We want to enter next winter's ski robot race, so the lab needs a humanoid that skis a gate course alone: two legs, two arms with poles, nobody steering. We build one, for ourselves. It wears our children's alpine skis (960 mm long, 68 mm waist) in normal release bindings, so its soles have to follow ISO 5355 type C. It also carries what we already own: the stereo camera (175 x 30 x 33 mm, 1/4-20 thread), the laser scanner (62 x 62 x 87.5 mm) and two 1,100 mm poles, 16 mm thick where they're held. The poles are only carried, never pushed on.

In a hard turn it'll stand on one ski at 1.5 g, and it mustn't fold up. It should be able to drop its body by 200 mm within a second, and tilt its skis at least 20° either way against its legs, edge to edge in 0.6 s. Ruts will knock it sideways, so give it some answer to that. The camera must see over the gates' bases: lens at least 1 m above the snow even in the deepest crouch. Two people lift it onto the slope, so 65 kg at most. Half an hour per charge, on 48 V, because that's what our chargers do. Expect wet snow and -10 °C. The organisers want a stop on the machine and one by radio, and it must never come back to life by itself after either.

I have about €40,000 for materials and bought parts; our own hours don't count. The institute's prototype workshop makes the rest. That's two machinists who are good with metal, but there's no money or time for moulds, dies or castings, and whatever you draw has to be put together and repaired by students with hand tools.

The designer's answer:

## What one ski at 1.5 g asks

I design for 50 kg. On one ski that is 50 × 9.81 × 1.5 = 736 N, and this case sizes the legs.

- **Hip, sideways:** with the hips 420 mm apart, 736 N × 0.21 m = 155 N m. I carry 170 N m, because the free leg can swing further out.
- **Bending the leg:** set by link length and crouch, below.
- **Skis, fore and aft:** if the load moves 200 mm along the ski, 736 × 0.2 = 147 N m tries to pitch the foot.

## A leg without an ankle pitch motor

| Leg | For | Against |
|---|---|---|
| Hip, knee and ankle pitch in series | ski can pitch freely | the ankle needs its own drive for 147 N m: over 1.4 kg of bought parts per leg, and two more reducers to pay for |
| Two stacked four-bars, thigh and shin | the links hold the ski parallel to the pelvis; two drives do the work | no separate ski pitch |

I take the four-bars. Mass and budget both favour them.

Link length has two limits. Over a range of 15 to 65°, two links of length L drop the body by 2L(cos 15° − cos 65°), so 200 mm needs L of at least 184 mm. Holding 736 N at 65° takes 736 × L × sin 65°, so a 176 N m drive allows 264 mm at most. I choose 240 mm: 261 mm of travel and 160 N m, carried as 165.

The pivots stand 150 mm apart. At 66° the links' centre lines are 150 × cos 66° = 61 mm apart. The links are 56 mm wide, which leaves exactly the 5 mm rubber pad on which an unpowered leg comes to rest.

## Joint drives from component sets

Eight finished actuators of this torque would eat the budget. I buy flat 90 mm brushless motors and strain wave component sets, and the workshop turns the housings.

The ratio is 160 to 1. At 65 % efficiency the motor gives 176 / (160 × 0.65) = 1.7 N m at peak; at 100 to 1 it would need 2.7. The speed suffices: 3,200 / 160 = 20 rpm, or 120°/s, and I use 100.

| Joint | Asked, N m | Peak / rated, N m |
|---|---|---|
| Hip roll | 170 | 176 / 67 |
| Thigh, shin | 165 | 176 / 67 |
| Ski edging | 52 | 62 / 41 |

One ski is a burst load. Standing at 1 g with the weight shared, the deepest crouch takes 245 N × 0.24 × sin 65° = 53 N m, or 61 at 57 kg, of the 67 rated. How long and how often the bursts may come before the motors overheat is still to be worked out. The hub's six M6 screws, with a friction shim, carry about 400 N m.

The hip swivel has a smaller reducer (92 N m peak) on a larger crossed roller bearing, 50 x 80 x 13 mm, because that one bearing takes the whole leg's bending.

## Hanging the leg in a cradle

Hung on the roll drive alone, the leg would put the 147 N m into one 65 mm bearing. A cradle between the pelvis walls has the drive in front and a plain bush behind. Bearing and bush lie 173 mm apart, so the moment becomes a couple of 147 / 0.173 = 850 N. The cradle's 6 mm floor carries the swivel drive.

## Edging the skis

The foot rolls on a fore-and-aft axle 70 mm above the snow. A planetary gear motor straight on that axle gives 45 N m at peak, and I estimate that one ski on its edge at 1.5 g asks 52. So it lies beside the ankle and works an 86 mm lever through a 35 mm crank and a short rod. At 45° that gears it down by 86 / 35 × cos 45° = 1.7 under a level foot. At the worst end I estimate 1.38, which gives 62 N m. The crank runs in a bush on each side of the rod, so the gearhead delivers only torque. Posts catch the crank's tail 1° beyond the ±25° range.

## Sideways knocks

On one ski the hip has 6 N m to spare. A 2.4 kg steel weight therefore swings on a 135 mm arm in the pelvis. It shifts the centre of mass by less than 4 mm, so it works by reaction only.

## Arms, head and eyes

The arms carry only poles. With the arm level, a pole takes 0.21 kg × 9.81 × 0.375 m = 0.8 N m at the shoulder, and I estimate as much again for the arm itself, against servos rated 2.1. Nine bus servos with built-in drivers and encoders move arms, neck and scanner, and save nine drivers. That makes twenty axes in all.

Laid on the shoulder beam, the camera's lens would be 967 mm up in the deepest crouch. A mast and a 164 mm neck bring it to 1,193 mm.

## Materials and processes for a single machine

| Family | Material | Process | What it asks of the shape |
|---|---|---|---|
| Walls, leg plates, link bars | 6061-T6 | laser-cut, then bored; leg links and some plates pocketed | flat, 5 or 6 mm; paired seats bored in one set-up |
| Link cores, blocks, keels | 6061-T6 | milled | inside corners to suit a cutter |
| Drive housings, carriers | 6061-T6 | turned | bearing and seal seats in one chucking |
| Hubs, ring nuts, cranks | 7075-T6 | turned; cranks also milled | round; a hub's seat, thread and pilot in one chucking |
| Pins, sleeves | stainless 303 | turned; sleeves ground | simple round shapes |
| Lid, trays, brackets | 5052-H32 | laser-cut, some bent | 2 mm sheet, 2 mm inside radius |
| Rail, posts, booms | 6063-T6 | sawn profile | square ends, cross holes |
| Arm shells, pack cover | PETG | printed | a flat face for the bed |

Nothing needs a mould or a die. Aluminium plates, pocketed where they carry little, hold the mass down.

The leg pivots run in flanged composite bushes. I estimate 2 kN on each in a crouch; they bear 5 kN while moving.

## Power, stops and cables

The eleven leg and pendulum motors at peak draw 6 × 12 + 2 × 6.3 + 2 × 5.5 + 4 = 100 A. Two 48 V, 5 Ah packs in parallel give 120 A briefly. At 57 kg the six large motors may take 13 A each; with 4 + 6 A for the converters that makes 116 A. The packs' two 40 A fuses bear only 80 A for long, so the software must cap the total. At an estimated mean of 7 A each, they last 5 / 7 h = 43 minutes.

The stop button and the radio receiver each open both channels of a safety relay. It cuts the contactor and the drivers' enable line, and stays open until someone presses start.

Four cables per leg leave the pelvis through a clip, hang in a loop to the hip, and two of them are tied to the rear links. An arm cable mustn't be pulled tight or kinked as the arm swings, so each shoulder has two free loops behind it.

## Assembly and repair

1. Build the eight drives on the bench.
2. Build the link cores with bushes, sleeves and bars.
3. Build the pelvis, then hang the cradles.
4. Add thigh, shin, and the ankle with its foot, pinning each from the outer side.
5. Add the lid with the computer, then beam, mast, power pack, scanner and arms; lay the cables.

A joint motor comes off with its wave generator after four M3 screws. The packs pull out once cover and clamp are off.

## Check against the brief

| Target | Verdict |
|---|---|
| Skis, bindings, camera, scanner, poles | sizes met: type C sole 62 mm wide, 16.5 high at the toe and 27.5 at the heel, 1/4-20 camera screw, 16 mm pole clamps; the scanner's two M3 holes, drawn 22 mm apart, are to be checked on ours; the bindings' release on a metal sole is to be tested |
| 1.5 g on one ski | missed on paper at 57 kg; at 50 kg to be tested: 170 of 176 N m at hip roll; the foot's force sensor reads only to 120 N m, though it bears 400, so one that reads at least 147 × 57 / 50 = 168 must replace it |
| 200 mm drop within 1 s | travel met, 261 mm; 0.5 s at full speed, with the ramps to be tested |
| 20° of edge, swapped in 0.6 s | angle met, 25°; 40° takes 0.33 s at 120°/s, with the ramps to be tested |
| Answer to side knocks | missed by the pendulum alone; with the legs, to be tested |
| Lens at 1 m | met, 1,193 mm on level snow |
| 65 kg | to be weighed: 50 kg by design, about 57 by adding up the pieces |
| 30 minutes, 48 V | voltage met; 43 minutes estimated, to be tested |
| Wet snow | missed at arms, neck and scanner: their servos have no seals, so their seams, sockets and shafts must be sealed; to be tested at the three gear motors |
| -10 °C | to be tested; each cold pack must still give 7 × 0.5 = 3.5 Ah |
| Two stops, no self-restart | met in the circuit, but not for a halt on a slope; to be proved before the first run |
| €40,000 | not costed; to be priced before ordering |
| Gates skied alone | not shown: computer, camera and scanner are aboard, but the steering software has to be written and tried on gates |
| Students with hand tools | to be tried on the first leg; bushes, bearings and clinch nuts are pressed in, so the workshop must fit them, also in the spares |

The weak spots, in order:

- **Mass against torque.** At 57 kg the same plain sums give 176 N m at the hip and 182 at the links, before taking off the weight below each joint. The margin may be gone, and with the free leg out the hip asks 170 × 57 / 50 = 194. All six large drives must take the high-torque version of their reducer, 229 N m at peak in the maker's list, with up to 12 × 194 / 176 = 13 A per motor. Its hole pattern, the weighed mass and the edging, at 52 × 57 / 50 = 59 of 62 N m, are still to be checked.
- **Cradle floor.** I estimate 205 MPa with the roll drive at peak on its stop, against a yield of 240. At the hip's 194 N m that becomes 205 × 194 / 176 = 226, so it must be milled from 7075-T6, whose yield of about 460 is twice that stress.
- **Pendulum.** At 180°/s it holds only 2.4 × 0.135² × 3.14 = 0.14 N m s. It is the first thing to remove if mass runs over. It offsets only 2.4 × 0.135 × 3.14 / 57 = 0.02 m/s of sideways speed, so the legs must answer ruts by shifting load between the skis, and on one ski by setting the free one down first.
- **Both hips rolled in.** At 15°, with the legs stretched, each knee motor reaches about 250 mm inward, past the 210 mm middle. Software must forbid it.
- **No brakes or guards.** A stopped robot sinks onto its pads, and nobody touches the legs before the stop is pressed. Links can still crush fingers as it sinks, so hands stay off until it rests on its pads, and each thigh and shin needs a soft cover that folds as the gap closes. On a slope it slides on, so a radio stop must let it steer to a halt before a timer cuts the power, even if the signal returns; the button on the machine still cuts it at once.

Not yet in the model:

- **Holding up its release:** high-torque reducers, cradle floor, wider-range force sensor, leg covers, timed stop.
- **Due before it skis:** servo seals, load shifting, steering software, current cap.

design.py (build123d, millimetres) builds the pieces and their assembly, and ends with product, the parts list, where each made piece names the folder of its shop programs. Its other words: bodies: what moves as one, the first standing still; joins: how the copies of a body hold; joints: a tree, each at 0 in the pose drawn; loops: pins that close a linkage; couples: gears, screws, belts and cables; cables: drawn only; order: each copy with the way it comes from, and how far; show: about six seconds of the product at work; yearly: how many are made in a year; spec: the ratings, loads, sizes and flows of such a product; drives: what moves each axis; tools: tool points with their payload; balances: it walks, flies, swims or balances. Part 1 of 5:

FILE: design.py
"""Skiing humanoid robot with twenty axes: x forward, y to its left, z up."""
import math
from collections import defaultdict
from contextlib import contextmanager
from dataclasses import dataclass

from build123d import *


# ---------------------------------------------------------------- sizes
# Metric screws
PITCH = {2.5: 0.45, 3: 0.5, 4: 0.7, 5: 0.8, 6: 1.0}
TAP_DRILL = {2.5: 2.05, 3: 2.5, 4: 3.3, 5: 4.2, 6: 5.0}
CLEARANCE = {2.5: 2.9, 3: 3.4, 4: 4.5, 5: 5.5, 6: 6.6}
CAP_HEAD = {2.5: 4.5, 3: 5.5, 4: 7, 5: 8.5, 6: 10}  # ISO 4762
SOCKET = {2.5: 2, 3: 2.5, 4: 3, 5: 4, 6: 5}
SMALL_SOCKET = {2.5: 1.5, 3: 2, 4: 2.5, 5: 3, 6: 4}
BUTTON_HEAD = {2.5: 4.7, 3: 5.7, 4: 7.6, 5: 9.5, 6: 10.5}  # ISO 7380
THREAD = {3: 8, 4: 12, 5: 13, 6: 13}  # depth of a blind thread in aluminium
SUNK_HEAD = 2.24  # ISO 10642: head across, in diameters
CLINCH_HOLE = 5.4  # self-clinching nut M4
NUT = {6: (10, 5.2)}  # ISO 4032: across flats, height
PLAY = 0.04  # comes off a pilot or pin that slides into its bore
FIT = 0.01  # comes off a pilot that centres a reducer
PRESS = 0.02  # comes off a bore that a bearing is pressed into
LEAD = 0.5  # lead-in chamfer
PLATE, SHEET, BEND_R = 6, 2, 2  # frame plates; sheet pieces and their inside radius

# Joint drives. Their z runs from the mounting face toward the motor
RATIO, DRIVE_PILOT_H, HUB_OUT, HUB_SOCKET, HUB_THREAD = 160, 4, 8.5, 4, 10.5
SEAL_Z, SEAL_W, ROLLER_Z = 1, 4, 7
ROLLER_GRIP, SPLINE_GRIP, WALL_T = 4, 3, 2.5  # the carrier's bores reach so far over the output bearing and the circular spline
SHIM_T, PEEL_T, CUP_SCREWS, KEY_L = 0.15, 0.3, 8, 10
SHAFT_SHORT, SHAFT_WASHER_RIM, SHAFT_WASHER_T = 0.3, 5, 1.5  # the motor's shaft ends short, so that its washer presses the wave generator onto the shoulder
CORD, CORD_STEP = 1.5, (2, 1.15)  # O-rings, and the width and depth of their steps
SWIVEL_THREAD = 11  # the swivel housing's mounting holes are blind, and end under its O-ring's step
RING_NUT_H, NUT_COLLAR, NUT_PITCH, NUT_RELIEF = 7.5, 2, 1, (2, 0.8)  # the relief's width and depth
NUT_LOCKS, NUT_LOCK_Z, NUT_LOCK_L = (45, 165, 285), 4.5, 5  # brass-tipped set screws in the ring nut, between its spanner holes
ENCODER_T, ENCODER_W, ENCODER_GAP, READER_L, READER_HEAD = 2.5, 5, 0.5, 13.5, 12
FLANGE_D, FLANGE_T, FLANGE_PCD, ADAPTER_RIM, ADAPTER_T = 102, 6, 96, 4, 4
CARRIER_BORES = 6.2, 28  # blind, between the screws in a thick carrier's wall, to save weight: diameter and depth
MOTOR_Z, MOTOR_D, MOTOR_PILOT, MOTOR_PCD, MOTOR_NECK = 68, 90, 26, 40, 13  # flat brushless motor
MOTOR_TAB, TAB_W, TAB_Z = 60, 38, MOTOR_Z + 16  # its sockets


@dataclass
class Drive:
    prefix: str  # of its pieces' names
    d: float  # housing
    pilot: float
    pcd: float
    hub_d: float
    hub_pcd: float
    hub_shim: float
    seal_d: float
    bore: float  # crossed roller bearing with a one-piece outer ring
    roller_d: float
    roller_w: float
    race: float
    shoulder: float
    spline_d: float  # strain wave reducer, cup component set
    spline_w: float
    spline_pcd: float
    spline_pd: float
    screw: int
    cup_h: float
    cup_room: float
    cup_bore: float
    cup_pcd: float
    cup_screw: int
    boss_d: float
    boss_h: float
    wave_hub: float
    wave_rise: float
    shaft: float  # motor
    key: float
    motor_l: float
    rated: float  # N m
    peak: float

    def __post_init__(self):
        self.roller_top = ROLLER_Z + self.roller_w
        self.rim = self.roller_top - ROLLER_GRIP
        self.ledge = self.d - 2 * READER_L  # the bore that the encoder's reader is flush with
        self.nut_d = self.ledge - 2 * (ENCODER_GAP + ENCODER_T)
        self.reader_z = self.roller_top + NUT_COLLAR + ENCODER_W / 2
        self.cup_z = self.roller_top + RING_NUT_H + 1
        self.spline_z = self.cup_z + self.cup_h
        self.spline_top = self.spline_z + self.spline_w
        self.carrier_top = self.spline_z + SPLINE_GRIP
        self.wave_top = self.spline_top + self.wave_rise
        self.foot = self.cup_z + 4.5 if self.d > self.spline_d else None  # a carrier that is slimmer than its housing has a foot with screws of its own


# Hip roll, thigh and shin carry the robot on one ski: size 25. The hip swivel has size 20, on a bearing that takes the whole leg's bending
LIFT = Drive("", d=85, pilot=56, pcd=75, hub_d=50, hub_pcd=38, hub_shim=SHIM_T, seal_d=58, bore=40, roller_d=65, roller_w=10, race=53, shoulder=47,
             spline_d=85, spline_w=10, spline_pcd=75, spline_pd=63.5, screw=4, cup_h=21.8, cup_room=67, cup_bore=20, cup_pcd=30, cup_screw=6, boss_d=40, boss_h=5.3,
             wave_hub=25.1, wave_rise=5.2, shaft=11, key=4, motor_l=38, rated=67, peak=176)
SWIVEL = Drive("Swivel ", d=98, pilot=66, pcd=89, hub_d=60, hub_pcd=48, hub_shim=0, seal_d=68, bore=50, roller_d=80, roller_w=13, race=65, shoulder=57,
               spline_d=70, spline_w=7.5, spline_pcd=62, spline_pd=50.8, screw=3, cup_h=21.3, cup_room=53, cup_bore=16, cup_pcd=24, cup_screw=5, boss_d=32, boss_h=4.3,
               wave_hub=20.9, wave_rise=4.7, shaft=9, key=3, motor_l=34, rated=40, peak=92)


@dataclass
class Bush:  # flanged, of steel strip lined with bronze and PTFE, ISO 3547: seat H7, shaft f7
    bore: float
    wall: float
    body: float
    flange: float

    def __post_init__(self):
        self.seat = self.bore + 2 * self.wall
        self.name = f"flanged composite bush {self.bore:g} x {self.seat:g} x {self.body + self.wall:g}, flange {self.flange:g}"


@dataclass
class GearMotor:  # planetary, 156 to 1. Its z runs from the gearhead's face along the shaft
    prefix: str  # of its pieces' names
    d: float
    gear_l: float
    motor_d: float
    motor_l: float
    pilot: float
    pcd: float
    clock: float  # of its first screw
    screw: int
    shoulder: float
    key_z: float
    key_l: float
    shaft_l: float

    def __post_init__(self):
        self.end = -self.gear_l - self.motor_l


# Legs
LINK, PIVOTS = 240, 150  # pivot to pivot along a link, and between the two links of a four-bar
LEG_W = 90  # over the side plates
LINK_W, BAR_T, BAR_L, BAR_CORNER, CORE_W, CORE_WALL = 56, 5, 180, 6, 63, 3
THIGH_CORE_TOP, SHIN_CORE_TOP, CORE_RIB, CORE_SCREW_X = 30, 62, 12, 19
BAR_POCKET_W, BAR_POCKET_DEPTH, BAR_POCKET_END = 46, 3.5, 4  # in the bars' inner faces, between the core's ribs
LIP_TOP, LIP_TIP, LIP_ROOT = 29, 4, 12  # the shin core's lip, on which the stop pad lands
ROOM_R, ROOM_BAY, ACCESS_D = 6.5, 10, 14  # inside the cores, and the holes to the hub's screws
EYE_R, EYE_W, EYE_WALL, FORK_ROOT, FORK_R = 20, 59, 7, 2, 8.5
WINDOW_W, WINDOW_RIB, WINDOW_R = 52, 6, 5
PIN_D, CAP_D, CAP_T = 12, 19, 5
PIVOT_BUSH, END_PLAY = Bush(bore=16, wall=1, body=PLATE, flange=24), 0.1  # a stock bush, parted off to the plate's thickness: it bears 13 kN at rest and 5 kN swinging; 1.5 g on one ski, crouched, asks 2 kN
COLLAR_D, COLLAR_TOP, JOURNAL_L, JOURNAL_PLAY = 22, 2, PLATE + 0.5, 0.03  # the sleeve that it runs on, measured from the flange's seat
STUD_L, PIN_SLOT = 20, (2, 2)  # a drive pin is screwed into its hub on a stud, by a slot so wide and deep
PIVOT_SHIM, PIN_TAKE_UP = (18, 0.5), 0.5  # the shims are picked to fill what the plates leave; the pins end short of their caps
PLATE_R, DRIVE_PLATE_R, SPACER_D, SPARE_HOLE = 33, 45, 20, 5.5
HIP_TOP, HIP_CROWN, HIP_BLOCK_L, HIP_BLOCK_H, HIP_SCREWS = 40, 62, 84, 18, (-25, 0, 25)
HIP_DOWELS, HIP_NOTCH_X, HIP_NOTCH_W = (-36, 36), 32, 46  # the dowels take the leg's moments and its drive's reaction, 2.4 kN each at most
HEAD_ROOM_D, HEAD_ROOM_H = 11, 6.5  # counterbore for M6
TIE_Z, TIE_X, TIE_W, TIE_T = -158, 15, 4.8, 1.2  # cable ties on the rear links
STOP_PAD_T = 5  # an unpowered four-bar sinks onto it at 66 degrees
BRACE_W, BRACE_H, BRACE_PITCH = 12, 22, 14
HIP_BRACE, KNEE_BRACE, HIP_PLATE_HOLE = (20, 4), (-32, 0), (20, -17)
KNEE_PLATE_HOLES = [(u, v) for u in (-32, 20) for v in (-26, 26)]
PLATE_POCKET = 3.5  # deep, in the inner faces of the hip and knee plates
HIP_POCKET, INNER_KNEE_POCKET, OUTER_KNEE_POCKET = (-54, 10, -25, 16), (-22, 24, -28, 28), (-22, 56, -22, 22)  # x from and to, z from and to
INSIDE_W = LEG_W - 2 * PLATE
# Ankle and foot
ANKLE_DROP, ANKLE_R, ANKLE_HOLES = 130, 25, [(u, -4) for u in (-42, -14, 14, 42)]
ANKLE_EDGE, ANKLE_WINDOW = [(-98, 0), (-92, -40, 12), (-38, -94, 6), (10, -94, 6), (64, -18), (75, 8), (-75, 8)], [(-78, -32, 4), (-46, -62, 4), (-34, -22, 4)]
INNER_SLOT, OUTER_SLOT, SLOT_W = (-8, -54, 20), (6, -40, 60), 18  # middle and length, at 45 degrees
KEEL_X, KEEL_T, KEEL_BACK, KEEL_TOP, KEEL_R, KEEL_SCREWS = 6, 16, -36, -54, 26, (-18, -6, 6)
KEEL_RAIL, KEEL_RAIL_Z = 18, -83  # its two square rails, which lie on the ankle plates
DOWEL_D, DOWEL_L, KEEL_DOWELS = 6, 16, [(-30, KEEL_RAIL_Z), (14, -62)]  # they take the ski's pitch moment
KEEL_HOLE_D, KEEL_HOLE_PITCH, KEEL_HOLE_Z = 8, 18, -98
WEB_AT, WEB_L, WEB_ANGLE, WEB_PITCH, WEB_WINDOW, WEB_WINDOW_PITCH = (-60, -64), 52, -45, 36, (16, 50), 23
AXLE_D, AXLE_END, AXLE_FILLET, AXLE_FLANGE, AXLE_FLANGE_T, AXLE_PCD = 25, 20, 3, 48, 11, 37
BARREL_D, BARREL_L, BARREL_BORE, BARREL_FLAT, COVER_L, COVER_PCD = 48, 96, 28, 21, 12, 42.5
BARREL_X = KEEL_X + KEEL_T + AXLE_FLANGE_T + AXLE_FILLET
FOOT_BEARING_D, FOOT_BEARING_W, FOOT_BEARING_RACE, FOOT_SHOULDER, NOSE_BEARING_W = 37, 7, 29, 33, 9  # 6805 behind, 6904 in front
AXLE_CAP_D, AXLE_CAP_T, COVER_ROOM, COVER_FLOOR = 16, 3, 30, 2.5  # the cap carries the ankle's encoder ring
FOOT_X, FOOT_PLATE_T, BARREL_SCREWS = BARREL_X + (BARREL_L + COVER_L) / 2, 5, (50, 72, 94, 116)
SENSOR_D, SENSOR_H, SENSOR_SCREWS = 76, 18, (12, 30)  # six-axis force sensor
SOLE_HEEL, SOLE_L, SOLE_W, SOLE_TOE_H, SOLE_HEEL_H, SOLE_LUG, SOLE_FLOOR, SOLE_WAIST = -12, 260, 62, 16.5, 27.5, 14, 6, 92  # ISO 5355 type C
SOLE_TOE_R, SOLE_HEEL_R = 35, 27  # ISO 5355 type C
SOLE_WALL, SOLE_WEB, SOLE_BULGE, FOOT_PLATE_REAR, SENSOR_LEAD_Z = 6, 3, (24, 60), 42, -29.5
BINDING_HOLES, BINDING_SEAT = [(x, y) for x in (-92, 306) for y in (-14, 14)], 9
SOLE_Z = -(BARREL_FLAT + FOOT_PLATE_T + SENSOR_H + SOLE_FLOOR)
RISER_H, SKI_T, SKI_TAIL, SKI_TIP, SKI_RISE = 8, 12, -330, 630, 74
SKI_WIDTHS = (92, 68, 102)  # tail, waist, shovel
SKI_Z = SOLE_Z - RISER_H - SKI_T
GEAR_AT, GEAR_Y = (22, -28), 76  # gear motor, at 45 degrees on the inner side
EDGING = GearMotor("", d=52, gear_l=65, motor_d=45, motor_l=73, pilot=32, pcd=40, clock=45, screw=5, shoulder=3, key_z=19.5, key_l=25, shaft_l=34)
GEAR_NECK, GEAR_SHAFT, GEAR_KEY, GEAR_KEYWAY, GEAR_RING = 15, 12, 4, 7.8, 9
GEAR_COLLAR, GEAR_COLLAR_Z = 20, (-14, -11)  # by which a gearhead keeps its shaft
MOUNT_T, MOUNT_W, MOUNT_SCREWS, MOUNT_DOWELS, MOUNT_HEAD_ROOM = 13, 56, (-21, 21), (-7, 7), (9.5, 5.5)
CRANK_BUSH = Bush(bore=20, wall=1.5, body=10, flange=30)  # one on each side of the rod, so that the gearhead gives only torque
CRANK_R, CRANK_T, CRANK_HUB, CRANK_TIP, CRANK_WAIST, CRANK_FOOT = 35, 10, 12.5, 8, 24, 4
CRANK_SET, CRANK_TAIL, CRANK_TAIL_R, CRANK_STOP = 3, 22, 4, 19  # its lean under a level foot; its tail, and where the bracket's posts meet the tail's flanks
CRANK_COAT = 0.025  # hard anodising; half of it grows outward, so the journals are turned under size by its thickness
CRANK_POST_D, CRANK_POST_L, CRANK_SPIGOT, CRANK_LOBE = 16, 28, 3, 9.5
CRANK_Z, BRACKET_Z = MOUNT_T + CRANK_BUSH.wall + END_PLAY, MOUNT_T + CRANK_POST_L
LEVER_Y, LUG_T, LUG_TOE, LUG_SCREWS, BALL_SPACER = 86, 15, 9, (48, 87, 100), 4.5  # the lug's screws stand on both sides of the rod's line
BALL_D, BALL_W, ROD_EYE_D, ROD_EYE_W, ROD_END_L, ROD_END_THREAD = 16, 12, 22, 6, 30, 14  # female rod end M6
ROD_L, BALL_SPACER_D, BALL_SPACER_FOOT = 75, 9, 14
BALL_Z = CRANK_Z + CRANK_T + BALL_SPACER + BALL_W / 2
LEVER_X = GEAR_AT[0] + GEAR_AT[1] - BALL_Z * math.sqrt(2) + ANKLE_DROP

# Pelvis. The torso's origin lies midway between the hip roll axes
HIPS, HIP_DROP = 420, 125
CRADLE_W, CHEEK_T, CHEEK_R, CHEEK_SCREWS = 84, 10, 26, (-33, -11, 11, 33)
CHEEK_FOOT, CHEEK_WINDOW, TRUNNION_SOCKET, FLOOR_D, FLOOR_BLEND = 18, (30, 20, -30), 3, 114, 30
ROLL_RANGE, SWIVEL_RANGE, EDGE_RANGE, OVERRUN = (-15, 30), 20, 25, 1  # degrees; the end stops stand so far beyond the ranges
BUMPER_D, BUMPER_L, POST_D, POST_FOOT = 16, 10, 10, 2.5  # padded stop posts
ROLL_POST_R, SWIVEL_POST_R = 44, 60
CRADLE_Z = HIP_TOP + HUB_OUT - HIP_DROP
FRONT_X, REAR_X = 72, -92  # outer faces of the two walls
CRADLE_FRONT, CRADLE_REAR = FRONT_X - HUB_OUT, REAR_X + HUB_OUT
HALF_W, WALL_TOP, WALL_LOW, WALL_FOOT = 266, 207, -12, -58
WALL_EAR, WINDOW_LOW, WINDOW_TOP = (138, 178), 10, 185
FRONT_WINDOWS = [(34, 110, WINDOW_LOW, WINDOW_TOP - 4), (134, 252, 54, WINDOW_TOP), (-22, 22, 48, 124)]  # y from and to, z from and to
REAR_WINDOWS = [(-112, 112, WINDOW_LOW, WINDOW_TOP - 2), (-124, 124, 70, 152), (148, 220, 28, 92), (148, 220, 104, WINDOW_TOP + 4)]
POST_WINDOWS = [(228, 254, -8, 50), (228, 254, 70, 140)]  # in the rear wall, behind the posts
IMU_Z, IMU_HOLES = 20, [(-18, 0), (18, 0)]
SIDE_TOP, SIDE_FRONT, SIDE_NOSE, SIDE_WAIST, SIDE_SCREWS = 178, 102, (156, 14), (98, 60), (16, 124, 168)
SIDE_LOW, SIDE_BOOM_SCREW, SIDE_REAR_HOLE, NOSE_HOLES = 8, 100, (-76, 20), [(114, 18), (126, 28), (138, 12)]
LID_FRONT, LID_SHELF, LID_SHELF_W, LID_SCREWS = 104, -196, 280, (-255, -170, 170, 255)
LID_WINDOWS = [(-182, -104, -90, 90), (-76, -40, -90, 90)]  # under the computer
PENDULUM_Z, PENDULUM_L, PENDULUM_END, PENDULUM_SLOT, MASS_D, MASS_L, MASS_SCREWS = 160, 135, 26, (66, 16), 80, 62, (-18, 18)
PENDULUM_SPIGOT, PENDULUM_X = 21, FRONT_X - PLATE + MOUNT_T  # the face of its gear motor
SWINGING = GearMotor("Pendulum ", d=42, gear_l=56, motor_d=40, motor_l=78, pilot=24, pcd=35, clock=0, screw=4, shoulder=14, key_z=22, key_l=14, shaft_l=30)
PENDULUM_HUB, BUSH_D, BUSH_L = 14, 17, 10
TRAY_Y, TRAY_Z, TRAY_H, TRAY_FLANGE, TRAY_NUT, TRAY_SCREWS = 134, 122, 156, 22, 13, (-62, 62)
DRIVER, DRIVER_SOCKETS, DRIVER_HOLES = (44, 72, 24), 28, [(-16, -30), (16, 30)]
DRIVER_SLOTS = [(u, v) for v in (-38, 38) for u in (-50, 0, 50)]
PROFILE, PROFILE_CORE, PROFILE_SPOT = 20, 8, 10  # slotted aluminium profile
CORNER_POST, CORNER_WALL, CORNER_SCREWS = 25, 1.5, (-35, 150)
POST_Y, POST_SCREWS, RAIL_Z = 232, (-40, 60, 190), 336
RAIL_X = REAR_X - PROFILE / 2
STRUT_FOOT, STRUT_W, STRUT_T = (-52, 190), 14, 3
BOOM_Y, BOOM_Z, BOOM_END = HALF_W - PROFILE / 2, WALL_FOOT + PROFILE / 2, 250
STOP_AT, STOP_HOLE, STOP_SCREWS, STOP_T = (192, 272), 22.3, (236, 286), 3  # panel hole 22 mm, IEC 60947-5-1
SWITCH_AT, START_AT, SWITCH_D, SWITCH_L = (192, 238), (192, 308), 19, 28  # main switch and start button
CLIP_Z, CLIP_D, CLIP_W, CLIP_T, CLIP_REACH = 100, 20, 12, 1.5, 19  # holds a leg's four cables on the post
BOOM_TIES = (200, 232)
RADIO, RADIO_Y, RADIO_SCREWS, RADIO_EAR = (76, 26, 20), -216, (-30, 30), 3  # the radio stop's receiver, on the rail's right end
# Pack on the back
PACK_W, PACK_LOW, PACK_TOP, PACK_D, PACK_WALL = 296, -52, 200, 124, 1.8
VENTS, VENT_PITCH, VENT, VENT_DEPTH = 12, 16, (44, 5), 70  # in the underside
PACK_SEAMS, PACK_SEAM, BUCKLE_AT, BUCKLE = (24, 152), (1.6, 0.5), (94, 160), (26, 16)  # across its back; the seams' width and depth
SNAP_D, SNAP_H, SNAP_DEPTH, SIDE_SNAPS, LOW_SNAPS = 8, 1.5, 39, (-12, 74, 160), (-88, 0, 88)  # heads on its sides and underside
RIM_DEPTH, RIM_PLAY = 16, 0.5  # the cover's rim closes in on the back sheet, against the spray
PACK_ROWS = ((0, 22, 16), (8, 11, 24), (18, 4, 28), (32, 0, 30), (PACK_D - 1 - RIM_DEPTH, 0, 15), (PACK_D - 1, 0, 12))  # depth, inset, corner radius
BACK_W, BACK_LOW, BACK_TOP, SHELF_D = 284, -36, 192, 80
BACK_SCREWS = [(y, z) for y in (-135, 135) for z in (52, 182)]
BATTERY, BATTERY_PLAY, PACK_POST_D, PAD_T, PAD_SQUEEZE = (124, 72, 74), 1.2, 8, 5, 1.5
SLEEVE_BORE, SLEEVE_D, SLEEVE_L, SLEEVE_Z = 7.7, 10.2, 56, 8  # stretched onto the posts beside the packs, which slide in between them
BATTERY_SOCKET, CLAMP_WINDOW = (16, 10), (84, 36)  # the socket's distance from the end, and its height
PULL_L, PULL_H = 76, 28  # each pack's pull handle
BATTERY_Y, BATTERY_TOP = (BATTERY[0] + PACK_POST_D) / 2 + BATTERY_PLAY, BACK_LOW + SHEET + BATTERY[1]
PACK_POSTS, COVER_POSTS = [(y, z) for y in (-118, 118) for z in (80, 140)], [(-118, -14), (118, -14)]
CLAMP_EARS = [(y, BATTERY_TOP + PACK_POST_D / 2 + BATTERY_PLAY) for y in (-100, 100)]
CLAMP_POSTS, CLAMP = [(-2 * BATTERY_Y, -20), (0, -20), (0, 24), (2 * BATTERY_Y, -20), *CLAMP_EARS], (284, 60, 3)
BOARD, BOARD_T, BOARD_AT, BOARD_SCREWS, STANDOFF_H = (150, 98), 1.6, (38, 115), ((-70, -8, 70), (-44, 44)), 12
PLUGS = {"left pack": (-53, -43), "right pack": (-27, -43), "contactor in": (-18, 4), "contactor out": (1, 4),
         "left lower drivers": (6, -35), "left upper drivers": (23, -35), "right upper drivers": (40, -35), "right lower drivers": (57, -35),
         "main switch": (-66, 27), "logic converter": (-58, 43), "safety relay": (-35, 41), "coil": (-27, 33),
         "servo converter": (0, 35), "servo supply": (12, 30), "left arm": (22, 40), "neck": (34, 40), "right arm": (46, 40), "scanner": (58, 40), "servo bus": (68, 28)}
PACK_PAD_PITCH = 14
PACK_FUSE_X, PACK_FUSE_Y = (-39, -20), -20.8  # the packs' MAXI blade fuses
PACK_FUSE_HOLE, PACK_FUSE_CLIPS, PACK_FUSE_PINS = 3.9, 21.1, 8.4  # their 50 A holders, Keystone 3555-2: two clips with two pins each
# The board's large holes, for leads and pegs: the plugs that they lie beside, their diameter and their places
LEAD_HOLES = [("pack", 4.4, [(-PACK_PAD_PITCH / 2, 0), (PACK_PAD_PITCH / 2, 0)]),
              ("drivers", 3, [(2.4, -10.9), (2.4, 10.9)]), ("converter", 2.15, [(-3, 0), (3, 0)]), ("servo supply", 3, [(0, -3.6), (0, 3.6)]), ("main switch", 2.7, [(0, -2.5), (0, 2.5)])]
CONTACTOR, CONTACTOR_AT = (40, 60, 56), (-61, 114)
CONVERTER, CONVERTERS_AT = (28, 60, 48), ((-98, 96), (-98, 158))
RELAY, RELAY_AT, RELAY_PLUGS, RELAY_PITCH = (96, 22.5, 75), (40, 177), 5, 18  # the safety relay, and its keyed plugs
BACK_HOLES, LID_HOLES, GROMMET_D = [*[(y, 54) for y in (-72, -36, 0, 36, 72)], (-56, 166)], [(-8, -40), (-8, 0), (-8, 40), (-50, -232), (-50, 232)], 20
COMPUTER, COMPUTER_X, DAMPER_D, DAMPER_H = (168, 260, 92), -114, 20, 5
COMPUTER_SEAM, COMPUTER_HEADS, LOUVRES, LOUVRE_PITCH = -46, (18, 74), 5, 14
COMPUTER_PORTS, PORT_PITCH, PORT_DEPTH, PORT_Z = 10, 16, 6, 38
BUS_PLUG_AT, BUS_PLUG, BUS_TONGUE = (-22, 64), (9, 26, 10), (5, 12)  # the servo bus's white plug, in its rear face
COMPUTER_SCREWS = [(x, y) for x in (-66, 66) for y in (-110, 110)]

# Shoulder beam, arms and head
BEAM_HALF, BEAM_REAR, BEAM_D, BEAM_LOW, BEAM_TOP = 286, -22, 50, 336, 422
SPINE_Y, SPINE_T, SPINE_SCREWS, SHOULDER_Z = 90, 8, (191, 201), 392
BEAM_RAIL, BEAM_FRONT_WINDOWS = 14, [(-70, -6), (6, 70)]
BEAM_REAR_WINDOWS = [(-240, -208), (-176, -116), (-58, 0), (12, 76), (104, 176), (208, 240)]
BEAM_TOP_WINDOWS, BEAM_TOP_WINDOW = (-236, -141, 20, 141, 236), (28, 74)
SPINE_RAIL, SPINE_WINDOWS = 9, ((221, 270), (280, 332), (352, 404))
STRAP_Y, STRAP_Z, STRAP_W, STRAP_T, STRAP_SLOT = 192, 364, 20, 1.5, 6  # lifting straps
STRAP_FOLD, STRAP_LAYER = (354, 416), 4  # their slack hangs folded behind the beam; drawn out, each stands 90 clear of it
BEAM_SCREWS = (BEAM_LOW + 6, BEAM_TOP - 7)
# Bus servos: width, length, depth, axis to nose, horn diameter, horn height, horn bolt circle, side holes from the axis, their spacing
BIG_SERVO = (33.5, 58.5, 44, 13.75, 26, 3, 20, (-14, -38), 24)
SMALL_SERVO = (28.5, 46.5, 34, 11.25, 20.5, 2.5, 15, (-6, -30), 12)
SHOULDER_X = BEAM_REAR + BIG_SERVO[0] / 2
SHOULDER_REACH = 51  # pitch horn to roll axis
UPPER_ARM, FOREARM, ARM_WALL = 190, 185, 3
ARM_IN, ARM_OUT, ARM_TOP, ARM_CROWN, ELBOW_GAP, BRACKET_W = -16, 26, 18, 16, 32, 34
ARM_TIE_Z, ARM_TIE_W = -166, 3.6
FOREARM_SCREWS, CLAMP_SCREWS, CLAMP_T, CLAMP_GAP, INSERT_D = [(-12, -53), (12, -53), (0, 20 - FOREARM)], [(0, -12.5), (0, 12.5)], 11.5, 0.5, 4
WRIST_W, FOREARM_D, POLE_D, POLE_AHEAD, POLE_BEHIND = 34, 34, 16, 215, 880
MAST_TOP, MAST_SCREWS, PAN_Z, SERVO_PLATE_T = 412, (372, 398), 441, 6
NECK_L, NECK_W, NECK_T, NECK_BLOCK_H, FORK_H, FORK_W = 164, 26, 3, 12, 26, 22
NECK_WINDOWS, NECK_WINDOW = (36, 87), (14, 34)
RECEIVER, RECEIVER_LOW, RECEIVER_FEET, RECEIVER_SCREWS = (28, 36, 104), 48, 36, (62, 112)
STICK_AT, PUCK_Y, PUCK_D = (-106, 384), -60, 42
SCANNER_Z, SCANNER_SCREWS, SCANNER_HOLES = 12, (-16, 16), [(0, -11), (0, 11)]
CAMERA = (33, 175, 30)
SCANNER = (62, 62, 87.5)

# Pose, in degrees: hip roll outward, thigh, shin, shoulder pitch, shoulder roll, elbow
LEFT, RIGHT = 1, -1
POSE = {LEFT: (12, 19, 34, 0, 20, 9), RIGHT: (10, 48, 55, -6, 24, 17)}
EDGE = 10

# ---------------------------------------------------------------- features
UP, DOWN = (Align.CENTER, Align.CENTER, Align.MIN), (Align.CENTER, Align.CENTER, Align.MAX)
X, Y, Z = Vector(1, 0, 0), Vector(0, 1, 0), Vector(0, 0, 1)


def spot(at, out=Z, along=None):
    """A place whose z points along out."""
    out = Vector(out).normalized()
    return Location(Plane(Vector(at), x_dir=along or (Y if abs(out.X) > 0.999 else X - out * out.X), z_dir=out))


def top(points, z):
    return [Pos(u, v, z) for u, v in points]


def under(points, z=0):
    return [spot((u, v, z), -Z) for u, v in points]


def polar(r, angle, centre=(0, 0)):
    return centre[0] + r * math.cos(math.radians(angle)), centre[1] + r * math.sin(math.radians(angle))


def ring(pcd, count, start=0, centre=(0, 0)):
    return [polar(pcd / 2, start + 360 * k / count, centre) for k in range(count)]


def corners(u, v, centre=(0, 0)):
    return [(centre[0] + a * u, centre[1] + b * v) for a in (-1, 1) for b in (-1, 1)]


def drill(places, d, depth):
    with Locations(*places):
        Cylinder(d / 2, depth, align=DOWN, mode=Mode.SUBTRACT)


def clear(places, size, depth):
    drill(places, CLEARANCE[size], depth)


def tap(places, size, depth, through=False):
    """A thread at its major diameter; a blind one has three pitches of tap drill under it."""
    drill(places, size, depth)
    if not through:
        drill(places, TAP_DRILL[size], depth + 3 * PITCH[size])


def cone(places, d, outer):
    with Locations(*places):
        Cone(d / 2, outer / 2, (outer - d) / 2, align=DOWN, mode=Mode.SUBTRACT)


def sink(places, size, depth):
    clear(places, size, depth)
    cone(places, CLEARANCE[size], SUNK_HEAD * size)


def seat(places, d, depth, lead=LEAD):
    """An H7 bore with its lead-in."""
    drill(places, d, depth)
    cone(places, d, d + 2 * lead)


def bush_seat(places, bush, depth):
    """Its lead-in clears the bend under the flange."""
    seat(places, bush.seat, depth, bush.wall)


def dowel_seats(places):
    """Blind, for dowels that stand out by a plate's thickness."""
    depth = DOWEL_L - PLATE + 2
    seat(places, DOWEL_D, depth)
    with Locations(*[p * Pos(0, 0, -depth) for p in places]):  # the drill's point
        Cone(0, DOWEL_D / 2 - 0.1, 0.3 * DOWEL_D, align=DOWN, mode=Mode.SUBTRACT)


def outline(points):
    """A polygon; a third number rounds that corner."""
    with BuildSketch() as shape:
        with BuildLine():
            Polyline(*[p[:2] for p in points], close=True)
        make_face()
        for u, v, r in (p for p in points if len(p) > 2):
            fillet(shape.vertices().sort_by_distance((u, v, 0))[0], r)
    face = shape.sketch.faces()[0]
    return Sketch([face if face.normal_at().Z > 0 else -face])


def belt(*circles):
    """The outline of a belt round circles (u, v, radius), taken anticlockwise."""
    runs = []
    for a, b in zip(circles, circles[1:] + circles[:1]):
        side = math.degrees(math.atan2(b[1] - a[1], b[0] - a[0]) - math.acos((a[2] - b[2]) / math.dist(a[:2], b[:2])))
        runs.append((polar(a[2], side, a), polar(b[2], side, b), side, b))
    with BuildSketch() as shape:
        with BuildLine():
            for (start, end, side, b), following in zip(runs, runs[1:] + runs[:1]):
                Line(start, end)
                ThreePointArc(end, polar(b[2], side + (following[2] - side) % 360 / 2, b), following[0])
        make_face()
    return shape.sketch


def section(points):
    """Half the section of a round piece, as (radius, z); a third number chamfers that corner."""
    with BuildSketch(Plane.XZ) as shape:
        with BuildLine():
            Polyline(*[p[:2] for p in points], close=True)
        make_face()
        for r, z, size in (p for p in points if len(p) > 2):
            chamfer(shape.vertices().sort_by_distance((r, z, 0))[0], size)
    return shape.sketch


def window(u0, u1, v0, v1, r):
    return Pos((u0 + u1) / 2, (v0 + v1) / 2) * outline([(a * (u1 - u0) / 2, b * (v1 - v0) / 2, r) for a, b in ((-1, -1), (1, -1), (1, 1), (-1, 1))])


def channel(inside, left, right):
    """The section of a sheet that is bent up at both ends, with its underside on v = 0."""
    half, out = inside / 2, BEND_R + SHEET
    return outline([(-half - SHEET, left), (-half - SHEET, 0, out), (half + SHEET, 0, out), (half + SHEET, right),
                    (half, right), (half, SHEET, BEND_R), (-half, SHEET, BEND_R), (-half, left)])


def threads(places, size, depth):
    return [{"male": False, "d": size, "pitch": PITCH.get(size, 1.27), "from": list(p.position), "to": list((p * Pos(0, 0, -depth)).position)} for p in places]


# ---------------------------------------------------------------- standard parts
def make_cap_screw(d, length):
    with BuildPart() as screw:
        revolve(section([(0, -length), (d / 2, -length, 0.12 * d), (d / 2, 0), (CAP_HEAD[d] / 2, 0), (CAP_HEAD[d] / 2, d, 0.09 * d), (0, d)]), Axis.Z)
        with BuildSketch(Plane.XY.offset(d)):
            RegularPolygon(SOCKET[d] / 2, 6, major_radius=False)
        extrude(amount=-0.55 * d, mode=Mode.SUBTRACT)
    return screw.part


def make_button_screw(d, length):
    r, h = BUTTON_HEAD[d] / 2, 0.55 * d
    with BuildPart() as screw:
        revolve(section([(0, -length), (d / 2, -length, 0.12 * d), (d / 2, 0), (r, 0), (r, 0.15 * h), (0.8 * r, 0.65 * h), (0.5 * r, h), (0, h)]), Axis.Z)
        with BuildSketch(Plane.XY.offset(h)):
            RegularPolygon(SMALL_SOCKET[d] / 2, 6, major_radius=False)
        extrude(amount=-0.6 * h, mode=Mode.SUBTRACT)
    return screw.part


def make_sunk_screw(d, length):
    r = SUNK_HEAD * d / 2
    with BuildPart() as screw:
        revolve(section([(0, -length), (d / 2, -length, 0.1 * d), (d / 2, d / 2 - r), (r, 0), (0, 0)]), Axis.Z)
        with BuildSketch():
            RegularPolygon(SMALL_SOCKET[d] / 2, 6, major_radius=False)
        extrude(amount=-0.44 * d, mode=Mode.SUBTRACT)
    return screw.part


def make_set_screw(d, length):
    with BuildPart() as screw:
        revolve(section([(0, -length), (d / 2, -length, 0.15 * d), (d / 2, 0), (0, 0)]), Axis.Z)
        with BuildSketch():
            RegularPolygon(d / 4, 6, major_radius=False)
        extrude(amount=-d / 2, mode=Mode.SUBTRACT)
    return screw.part


def make_nut(d):
    with BuildPart() as nut:
        with BuildSketch():
            RegularPolygon(NUT[d][0] / 2, 6, major_radius=False)
            Circle(d / 2, mode=Mode.SUBTRACT)
        extrude(amount=NUT[d][1])
    return nut.part


def make_clinch_nut():
    with BuildPart() as nut:
        revolve(section([(2, -0.9), (CLINCH_HOLE / 2, -0.9), (CLINCH_HOLE / 2, 0), (3.95, 0), (3.95, 2), (2, 2)]), Axis.Z)
    return nut.part


def make_insert():
    with BuildPart() as insert:
        Cylinder(INSERT_D / 2, 6, align=DOWN)
        Hole(1.5)
    return insert.part


def make_grommet():  # pushed into sheet whose top face is z = 0, tapered lip first
    r = GROMMET_D / 2
    with BuildPart() as part:
        revolve(section([(7.5, 2, 1), (r + 2.5, 2, 1), (r + 2.5, 0), (r, 0), (r, -SHEET), (r + 0.8, -SHEET), (r - 0.8, -SHEET - 2), (7.5, -SHEET - 2, 0.5)]), Axis.Z)
    return part.part


def make_ring(bore, outside, width):
    with BuildPart() as part:
        revolve(section([(bore / 2, 0, 0.3), (outside / 2, 0, 0.3), (outside / 2, width, 0.3), (bore / 2, width, 0.3)]), Axis.Z)
    return part.part


def make_washer(bore, outside, thickness):
    with BuildPart() as part:
        Cylinder(outside / 2, thickness, align=UP)
        Hole(bore / 2)
    return part.part


def make_o_ring(bore):
    with BuildPart() as part:
        Torus((bore + CORD) / 2, CORD / 2)
    return part.part


def make_dowel(d, length):  # ISO 2338
    with BuildPart() as part:
        revolve(section([(0, 0), (d / 2, 0, 0.1 * d), (d / 2, length, 0.1 * d), (0, length)]), Axis.Z)
    return part.part


def make_key(width, length):  # DIN 6885 A, lying along z
    with BuildPart() as key:
        with BuildSketch(Plane.XZ):
            SlotOverall(length, width, rotation=90)
        extrude(amount=width / 2, both=True)
    return key.part


def make_bush(bush):  # the flange's seat is z = 0; its butt joint isn't drawn
    with BuildPart() as part:
        revolve(section([(bush.bore / 2, -bush.body), (bush.seat / 2, -bush.body, 0.3), (bush.seat / 2, 0), (bush.flange / 2, 0),
                         (bush.flange / 2, bush.wall), (bush.bore / 2, bush.wall, LEAD)]), Axis.Z)
    return part.part


# ---------------------------------------------------------------- joint drives
FLANGE_HOLES, MOTOR_HOLES = corners(*polar(FLANGE_PCD / 2, 30)), ring(MOTOR_PCD, 4)


def mount_holes(k, centre=(0, 0)):
    return ring(k.pcd, 6, 0, centre)


def hub_holes(k):
    return ring(k.hub_pcd, 6)


def carrier_holes(k):
    return ring(k.pcd, 12, 15)


def spline_holes(k):
    return ring(k.spline_pcd, 12, 15)


def cup_holes(k):
    return ring(k.cup_pcd, CUP_SCREWS)


def reader_at(k):
    return spot((0, k.d / 2, k.reader_z), Y)


def key_at(k):
    return Pos(0, k.shaft / 2 - 0.1 * k.key, (k.spline_z + k.wave_top) / 2)


def shaft_thread(k):  # DIN 332 centre thread
    return under([(0, 0)], k.spline_z + SHAFT_SHORT), k.screw, 3 * k.screw


def drive_seat(k, centre):
    """The bore and screw holes of a plate that carries a drive on its top face."""
    seat(top([centre], PLATE), k.pilot, PLATE)
    sink(under(mount_holes(k, centre)), 5, PLATE)


def make_drive_housing(k):
    pilot, r, lip, (wide, deep) = (k.pilot - PLAY) / 2, k.d / 2, k.hub_d / 2 + 1, CORD_STEP
    ledge = [(k.ledge / 2, ROLLER_Z), (k.ledge / 2, SEAL_Z + SEAL_W + 1)] if k.ledge > k.seal_d else []
    with BuildPart() as part:
        revolve(section([(lip, -DRIVE_PILOT_H, LEAD), (pilot, -DRIVE_PILOT_H, LEAD), (pilot, 0), (r, 0, LEAD), (r, k.rim, LEAD),
                         (k.roller_d / 2 + wide, k.rim), (k.roller_d / 2 + wide, k.rim - deep), (k.roller_d / 2, k.rim - deep, 0.3), (k.roller_d / 2, ROLLER_Z),
                         *ledge, (k.seal_d / 2, ledge[-1][1] if ledge else ROLLER_Z, 0.3), (k.seal_d / 2, SEAL_Z), (lip, SEAL_Z)]), Axis.Z)
        if k is SWIVEL:
            tap(under(mount_holes(k)), 5, SWIVEL_THREAD)
        else:
            tap(under(mount_holes(k)), 5, k.rim, through=True)
        tap(top(carrier_holes(k), k.rim), 4, k.rim, through=True)
    return part.part


def make_spline_carrier(k):  # centred on the output bearing's outer ring, and seated on the housing
    r, ledge, flange = k.d / 2, k.roller_top + PEEL_T, k.carrier_top - FLANGE_T
    waist = [(r, k.foot), (k.spline_d / 2, k.foot)] if k.foot else []
    step = k.cup_z - 0.5 if k.foot else ledge + 3
    with BuildPart() as part:
        revolve(section([(k.roller_d / 2, k.rim, 0.3), (r, k.rim, LEAD), *waist, (k.spline_d / 2, flange), (FLANGE_D / 2, flange, LEAD), (FLANGE_D / 2, k.carrier_top, LEAD),
                         (k.spline_d / 2, k.carrier_top, 0.3), (k.spline_d / 2, k.spline_z), (k.cup_room / 2, k.spline_z, LEAD), (k.cup_room / 2, step + 3),
                         (k.ledge / 2, step), (k.ledge / 2, ledge), (k.roller_d / 2, ledge)]), Axis.Z)
        if k.foot:
            clear(top(carrier_holes(k), k.foot), 4, k.foot - k.rim)
            drill(top(carrier_holes(k), k.carrier_top), CAP_HEAD[4] + 0.5, FLANGE_T)  # the foot's screws go in through the flange
            tap(top(spline_holes(k), k.spline_z), k.screw, 10)
        else:
            clear(top(spline_holes(k), k.spline_z), k.screw, k.spline_z - k.rim)
            drill(top(ring((k.d + k.cup_room) / 2, 12, 90)[1:], k.spline_z), *CARRIER_BORES)
        tap(top(FLANGE_HOLES, k.carrier_top), 3, FLANGE_T, through=True)
        tap([reader_at(k)], 6, READER_L + 1, through=True)
    return part.part


def hub_thread(k):
    """From the relief under the ring nut to the hub's end."""
    return k.roller_top - LEAD + NUT_RELIEF[0], k.cup_z - SHIM_T


def make_output_hub(k):
    out, r, pilot, (start, end) = k.hub_shim - HUB_OUT, k.bore / 2, (k.cup_bore - FIT) / 2, hub_thread(k)
    relief = [(r, start - NUT_RELIEF[0]), (r - NUT_RELIEF[1], start - NUT_RELIEF[0]), (r - NUT_RELIEF[1], start), (r, start)]
    with BuildPart() as part:
        revolve(section([(0, HUB_SOCKET - HUB_OUT), (PIN_D / 2, HUB_SOCKET - HUB_OUT), (PIN_D / 2, out, LEAD), (k.hub_d / 2, out, LEAD),
                         (k.hub_d / 2, ROLLER_Z - 1, LEAD), (k.shoulder / 2, ROLLER_Z - 1), (k.shoulder / 2, ROLLER_Z), (r, ROLLER_Z),
                         *relief, (r, end, LEAD), (pilot, end), (pilot, k.cup_z + 4, LEAD), (0, k.cup_z + 4)]), Axis.Z)
        tap(under([(0, 0)], HUB_SOCKET - HUB_OUT), 6, THREAD[6])
        tap(under(hub_holes(k), out), 6, HUB_THREAD)
        tap(top(cup_holes(k), end), k.cup_screw, THREAD[k.cup_screw])  # the cup's bolt circle, CSF-2A
    return part.part


def nut_locks(r):
    return [spot((*polar(r, angle), NUT_LOCK_Z), polar(1, angle)) for angle in NUT_LOCKS]


def make_ring_nut(k):  # clamps the output bearing's inner ring, and carries the encoder's ring
    glued = (k.nut_d - PLAY) / 2
    with BuildPart() as part:
        revolve(section([(k.bore / 2, 0), (k.shoulder / 2, 0), (k.shoulder / 2, 1), (glued + 1, 1), (glued + 1, NUT_COLLAR), (glued, NUT_COLLAR),
                         (glued, RING_NUT_H, LEAD), (k.bore / 2, RING_NUT_H)]), Axis.Z)
        drill(top(ring((k.bore + k.nut_d) / 2, 4), RING_NUT_H), 3.2, 4)  # for a pin spanner
        tap(nut_locks(k.nut_d / 2), 3, (k.nut_d - k.bore) / 2 + 1, through=True)
    return part.part


def make_friction_shim(k):  # with it the cup's eight screws, tightened to 15 and 9 N m, carry 540 N m in size 25 and 300 N m in size 20
    with BuildPart() as part:
        add(make_washer(k.cup_bore, k.boss_d - 2 * LEAD, SHIM_T))
        clear(top(cup_holes(k), SHIM_T), k.cup_screw, SHIM_T)
    return part.part


def make_hub_shim():  # with it the hub's six screws carry 400 N m
    with BuildPart() as part:
        add(make_washer(PIN_D + 0.2, LIFT.hub_d - 2 * LEAD, LIFT.hub_shim))
        clear(top(hub_holes(LIFT), LIFT.hub_shim), 6, LIFT.hub_shim)
    return part.part


def make_motor_adapter(k):  # centred on the circular spline
    r, low, floor, (wide, deep) = k.spline_d / 2, k.carrier_top, MOTOR_Z - ADAPTER_T, CORD_STEP
    with BuildPart() as part:
        revolve(section([(MOTOR_PILOT / 2, floor), (r, floor), (r, low + deep, 0.3), (r + wide, low + deep), (r + wide, low), (FLANGE_D / 2, low, LEAD),
                         (FLANGE_D / 2, low + ADAPTER_RIM, LEAD), (r + WALL_T, low + ADAPTER_RIM), (r + WALL_T, MOTOR_Z, LEAD), (MOTOR_PILOT / 2, MOTOR_Z, LEAD)]), Axis.Z)
        sink(under(MOTOR_HOLES, floor), 4, ADAPTER_T)
        clear(under(FLANGE_HOLES, low), 3, ADAPTER_RIM)
    return part.part


def make_circular_spline(k):
    teeth, r = 0.501 * k.spline_pd, k.spline_d / 2
    with BuildPart() as part:  # the fine teeth are drawn as smooth faces
        revolve(section([(teeth, k.spline_z), (r, k.spline_z, 0.4), (r, k.spline_top, 0.4), (teeth, k.spline_top)]), Axis.Z)
        drill(top(spline_holes(k), k.spline_top), k.screw + 0.5, k.spline_w)
    return part.part


def make_flexspline(k):
    r, t, boss, z = 0.4965 * k.spline_pd, 0.6, k.boss_d / 2, k.cup_z
    with BuildPart() as part:
        revolve(section([(k.cup_bore / 2, z), (boss, z), (boss, z + t / 2), (r - 4 * t, z + t / 2), (r - t / 2, z + 4 * t), (r - t / 2, k.spline_z - t),
                         (r, k.spline_z), (r, k.spline_top), (r - 1.5 * t, k.spline_top), (r - 1.5 * t, z + 4.5 * t), (r - 4.5 * t, z + 1.5 * t), (boss, z + 1.5 * t),
                         (boss, z + k.boss_h), (k.cup_bore / 2, z + k.boss_h)]), Axis.Z)
        clear(top(cup_holes(k), z + k.boss_h), k.cup_screw, k.boss_h)
    return part.part


def make_wave_generator(k):
    r, race, face = 0.475 * k.spline_pd, 0.41 * k.spline_pd, k.spline_top - 0.3
    with BuildPart() as part:
        revolve(section([(k.shaft / 2, k.spline_z), (r, k.spline_z), (r, face), (race + 1.4, face), (race + 1.4, face - 2), (race - 1.4, face - 2), (race - 1.4, face),
                         (k.wave_hub / 2, face), (k.wave_hub / 2, k.wave_top), (k.shaft / 2, k.wave_top)]), Axis.Z)
        with Locations((0, k.shaft / 2, k.wave_top)):
            Box(k.key, 0.9 * k.key, k.wave_top - k.spline_z, align=DOWN, mode=Mode.SUBTRACT)
    return part.part


def make_motor_stator(k):  # flange, bearing tube, wound core, and the board with the Hall sensors, encoder and sockets
    bore, pilot, core = MOTOR_NECK / 2 + 0.1, (MOTOR_PILOT - FIT) / 2, MOTOR_Z + k.motor_l - 6
    with BuildPart() as part:
        revolve(section([(bore, MOTOR_Z - 3), (pilot, MOTOR_Z - 3), (pilot, MOTOR_Z), (MOTOR_D / 2, MOTOR_Z), (MOTOR_D / 2, MOTOR_Z + 9),
                         (14, MOTOR_Z + 9), (14, MOTOR_Z + 13), (39, MOTOR_Z + 13), (39, core), (bore, core)]), Axis.Z)
        with BuildSketch(Plane.XY.offset(MOTOR_Z + 4)):
            add(window(-TAB_W / 2 - 3, TAB_W / 2 + 3, 30, MOTOR_TAB, 4))
        extrude(amount=5)
        with Locations((0, MOTOR_TAB - 7, TAB_Z)):
            Box(TAB_W, 12, 14)
        drill(under(MOTOR_HOLES, MOTOR_Z), 4, 8.5)
    return part.part


def make_motor_rotor(k):  # shaft and magnet bell
    tip, end, r, neck = k.spline_z + SHAFT_SHORT, MOTOR_Z + k.motor_l, MOTOR_D / 2 - 1, MOTOR_NECK / 2
    with BuildPart() as part:
        revolve(section([(0, tip), (k.shaft / 2, tip, LEAD), (k.shaft / 2, k.wave_top), (neck, k.wave_top), (neck, end - 3), (39.5, end - 3),
                         (39.5, MOTOR_Z + 11), (r, MOTOR_Z + 11), (r, end, 1.5), (8, end), (8, end + 1), (0, end + 1)]), Axis.Z)
        add(key_at(k) * make_key(k.key, KEY_L), mode=Mode.SUBTRACT)
        drill(*shaft_thread(k))
    return part.part


def make_shaft_washer(k):
    return make_washer(CLEARANCE[k.screw], k.shaft + SHAFT_WASHER_RIM, SHAFT_WASHER_T)


def make_encoder_reader():
    with BuildPart() as part:
        Cylinder(3, READER_L, align=DOWN)
        with BuildSketch():
            RegularPolygon(5, 6, major_radius=False)
        extrude(amount=5)
        Cylinder(3.5, READER_HEAD, align=UP)
    return part.part


def make_centring_pin():  # pressed into what a hub carries; its tip slides into the hub
    tight, free = (PIN_D + 0.04) / 2, (PIN_D - PLAY) / 2
    with BuildPart() as part:
        revolve(section([(0, -CHEEK_T + 0.5), (tight, -CHEEK_T + 0.5, LEAD), (tight, -0.5), (free, -0.4), (free, HUB_SOCKET - 0.5, LEAD), (0, HUB_SOCKET - 0.5)]), Axis.Z)
    return part.part


# ---------------------------------------------------------------- legs
REAR, FRONT = (-PIVOTS / 2, 0), (PIVOTS / 2, 0)
BAR_END_SCREW = CORE_RIB / 2 - BAR_L

RING_END = INSIDE_W / 2 + JOURNAL_L  # where a pivot's cap bears on the sleeve


def bar_screws(core_top):
    return [(u, v) for u in (-CORE_SCREW_X, CORE_SCREW_X) for v in (-core_top - CORE_RIB / 2, BAR_END_SCREW)]


def bar_pocket(core_top):
    return window(-BAR_POCKET_W / 2, BAR_POCKET_W / 2, CORE_RIB + BAR_POCKET_END - BAR_L, -core_top - CORE_RIB - BAR_POCKET_END, ROOM_R)


def link_bar(core_top, hub=None):
    """The black side of a link. hub: "screws" on the drive's side, "access" opposite it."""
    with BuildPart() as part:
        with BuildSketch() as side:
            Circle(LINK_W / 2)
            Rectangle(LINK_W, BAR_L, align=(Align.CENTER, Align.MAX))
            if core_top == THIGH_CORE_TOP:  # these corners would meet the shin's bars before the stop pads land
                chamfer(side.vertices().group_by(Axis.Y)[0], BAR_CORNER)
        extrude(amount=BAR_T)
        extrude(bar_pocket(core_top), BAR_POCKET_DEPTH, mode=Mode.SUBTRACT)
        seat(top([(0, 0)], BAR_T), PIN_D, BAR_T)
        sink(top(bar_screws(core_top), BAR_T), 5, BAR_T)
        if hub == "screws":
            sink(under(hub_holes(LIFT)), 6, BAR_T)
        if hub == "access":
            drill(top(hub_holes(LIFT), BAR_T), ACCESS_D, BAR_T)
    return part.part


def make_thigh_bar():
    return link_bar(THIGH_CORE_TOP)


def make_thigh_drive_bar():
    return link_bar(THIGH_CORE_TOP, "screws")


def make_thigh_access_bar():
    return link_bar(THIGH_CORE_TOP, "access")


def make_shin_bar():
    return link_bar(SHIN_CORE_TOP)


def make_shin_drive_bar():
    return link_bar(SHIN_CORE_TOP, "screws")


def make_shin_access_bar():
    return link_bar(SHIN_CORE_TOP, "access")


def link_core(start):
    """The bright ladder between two bars, which ends in the eye of the lower pivot."""
    half, inner, boss = LINK_W / 2, LINK_W / 2 - CORE_WALL, CORE_SCREW_X - CORE_RIB / 2
    high, low = -start - CORE_RIB, CORE_RIB - BAR_L
    room = [(boss, low - ROOM_BAY, ROOM_R), (boss, low), (inner, low, ROOM_R), (inner, high, ROOM_R), (boss, high), (boss, high + ROOM_BAY, ROOM_R)]
    pane = (high - low - 4 - WINDOW_RIB) / 2
    crown = [(half, -start), (-half, -start)]
    if start > LIP_TOP + CORE_RIB:
        crown = [(half, -LIP_TOP), (half - LIP_TIP, -LIP_TOP), (half - LIP_ROOT, -start, FORK_R), (BAR_CORNER - half, -start), (-half, -start - BAR_CORNER)]
    with BuildPart() as part:
        extrude(Plane.XZ * outline([(-half, -BAR_L), (half, -BAR_L), *crown]), CORE_W / 2, both=True)
        with BuildSketch(Plane.XZ):
            add(outline([(-EYE_R, -LINK), (EYE_R, -LINK), (half, -BAR_L), (-half, -BAR_L)]))
            with Locations((0, -LINK)):
                Circle(EYE_R)
        extrude(amount=EYE_W / 2, both=True)
        extrude(Plane.XZ * outline(room + [(-p[0], *p[1:]) for p in room[::-1]]), CORE_W / 2, both=True, mode=Mode.SUBTRACT)
        with BuildSketch(Plane.YZ):
            with Locations((0, low + 2 + pane / 2), (0, high - 2 - pane / 2)):
                RectangleRounded(WINDOW_W, pane, WINDOW_R)
        extrude(amount=half, both=True, mode=Mode.SUBTRACT)
        gap = EYE_W / 2 - EYE_WALL
        extrude(Plane.YZ.offset(CORE_WALL - EYE_R) * window(-gap, gap, -LINK - 2 * EYE_R, -BAR_L - FORK_ROOT, FORK_R), LINK_W, mode=Mode.SUBTRACT)
        for side in (LEFT, RIGHT):
            bush_seat([spot((0, side * EYE_W / 2, -LINK), Y * side)], PIVOT_BUSH, EYE_WALL)
            tap([spot((u, side * CORE_W / 2, v), Y * side) for u, v in bar_screws(start)], 5, THREAD[5])
    return part.part


def make_thigh_core():
    return link_core(THIGH_CORE_TOP)


def make_shin_core():
    return link_core(SHIN_CORE_TOP)


def brace_screws(centre):
    return [(centre[0], centre[1] + v) for v in (-BRACE_PITCH / 2, BRACE_PITCH / 2)]


HIP_PLATE_SCREWS, HIP_PLATE_DOWELS = ([(u, HIP_TOP - HIP_BLOCK_H / 2) for u in row] for row in (HIP_SCREWS, HIP_DOWELS))


def pivot_plate(driven, hip):
    """A side plate of the hip or knee, seen from the right; the inner one carries the drive."""
    with BuildPart() as part:
        with BuildSketch():
            add(belt((*REAR, PLATE_R), (*FRONT, DRIVE_PLATE_R if driven else PLATE_R)))
            if hip:
                add(window(-HIP_CROWN, HIP_CROWN, 0, HIP_TOP, 8))
                with Locations((0, HIP_TOP)):
                    Rectangle(2 * PIVOTS, HIP_TOP, align=(Align.CENTER, Align.MIN), mode=Mode.SUBTRACT)
        extrude(amount=PLATE)
        extrude(window(*(HIP_POCKET if hip else INNER_KNEE_POCKET if driven else OUTER_KNEE_POCKET), ROOM_R), PLATE_POCKET, mode=Mode.SUBTRACT)
        bush_seat(under([REAR] if driven else [REAR, FRONT]), PIVOT_BUSH, PLATE)
        if driven:
            drive_seat(LIFT, FRONT)
        sink(top(brace_screws(HIP_BRACE if hip else KNEE_BRACE), PLATE), 4, PLATE)
        if hip:
            sink(top(HIP_PLATE_SCREWS, PLATE), 5, PLATE)
            seat(under(HIP_PLATE_DOWELS), DOWEL_D, PLATE)
        if hip and not driven:
            drill(top([HIP_PLATE_HOLE], PLATE), SPARE_HOLE, PLATE)
        if not hip and not driven:
            clear(top(KNEE_PLATE_HOLES, PLATE), 3, PLATE)
    return part.part


def make_right_outer_hip_plate():
    return pivot_plate(False, True)


def make_left_outer_hip_plate():
    return mirror(make_right_outer_hip_plate(), Plane.XZ)


def make_left_inner_hip_plate():
    return pivot_plate(True, True)


def make_right_inner_hip_plate():
    return mirror(make_left_inner_hip_plate(), Plane.XZ)


def make_outer_knee_plate():
    return pivot_plate(False, False)


def make_inner_knee_plate():
    return pivot_plate(True, False)


def hip_block_sides(row):
    return [spot((u, side * INSIDE_W / 2, -HIP_BLOCK_H / 2), Y * side) for u in row for side in (LEFT, RIGHT)]


def make_hip_block():  # its top face, z = 0, lies on the swivel drive's hub
    with BuildPart() as part:
        with BuildSketch():
            Rectangle(HIP_BLOCK_L, INSIDE_W)
            with GridLocations(2 * HIP_NOTCH_X + HIP_NOTCH_W, 0, 2, 1):
                RectangleRounded(HIP_NOTCH_W, HIP_NOTCH_W, ROOM_R, mode=Mode.SUBTRACT)
        extrude(amount=-HIP_BLOCK_H)
        seat(top([(0, 0)], 0), PIN_D, HIP_BLOCK_H)
        clear(top(hub_holes(SWIVEL), 0), 6, HIP_BLOCK_H)
        drill(under(hub_holes(SWIVEL), -HIP_BLOCK_H), HEAD_ROOM_D, HEAD_ROOM_H)
        tap(hip_block_sides(HIP_SCREWS), 5, THREAD[5])
        dowel_seats(hip_block_sides(HIP_DOWELS))
    return part.part


def make_brace():
    with BuildPart() as part:
        Box(BRACE_W, INSIDE_W, BRACE_H)
        tap([spot((u, side * INSIDE_W / 2, v), Y * side) for u, v in brace_screws((0, 0)) for side in (LEFT, RIGHT)], 4, THREAD[4])
    return part.part


def make_cable_tie():  # round a bar, the core's rails under it and two cables; its y points away from the link
    half, rail, skin = LINK_W / 2, WINDOW_W / 2, CORE_W / 2 + BAR_T
    with BuildPart() as part:
        for t, mode in ((TIE_T, Mode.ADD), (0, Mode.SUBTRACT)):
            extrude(outline([(-half - t, rail - t), (half + t, rail - t), (half + t, skin + t), (TIE_X + 1, skin + 8.2 + t, 6), (-half - t, skin + t)]), TIE_W / 2, both=True, mode=mode)
        with Locations((half + 2.5, skin - 5, 0)):
            Box(5, 7, TIE_W + 2)
    return part.part


def make_stop_pad():
    with BuildPart() as part:
        extrude(window(-CORE_W / 2, CORE_W / 2, -CORE_RIB / 2, CORE_RIB / 2, 1), STOP_PAD_T)
    return part.part


PIN_END = RING_END - PIN_TAKE_UP
DRIVE_PIN_L = PIN_END + CORE_W / 2 + BAR_T + HUB_SOCKET
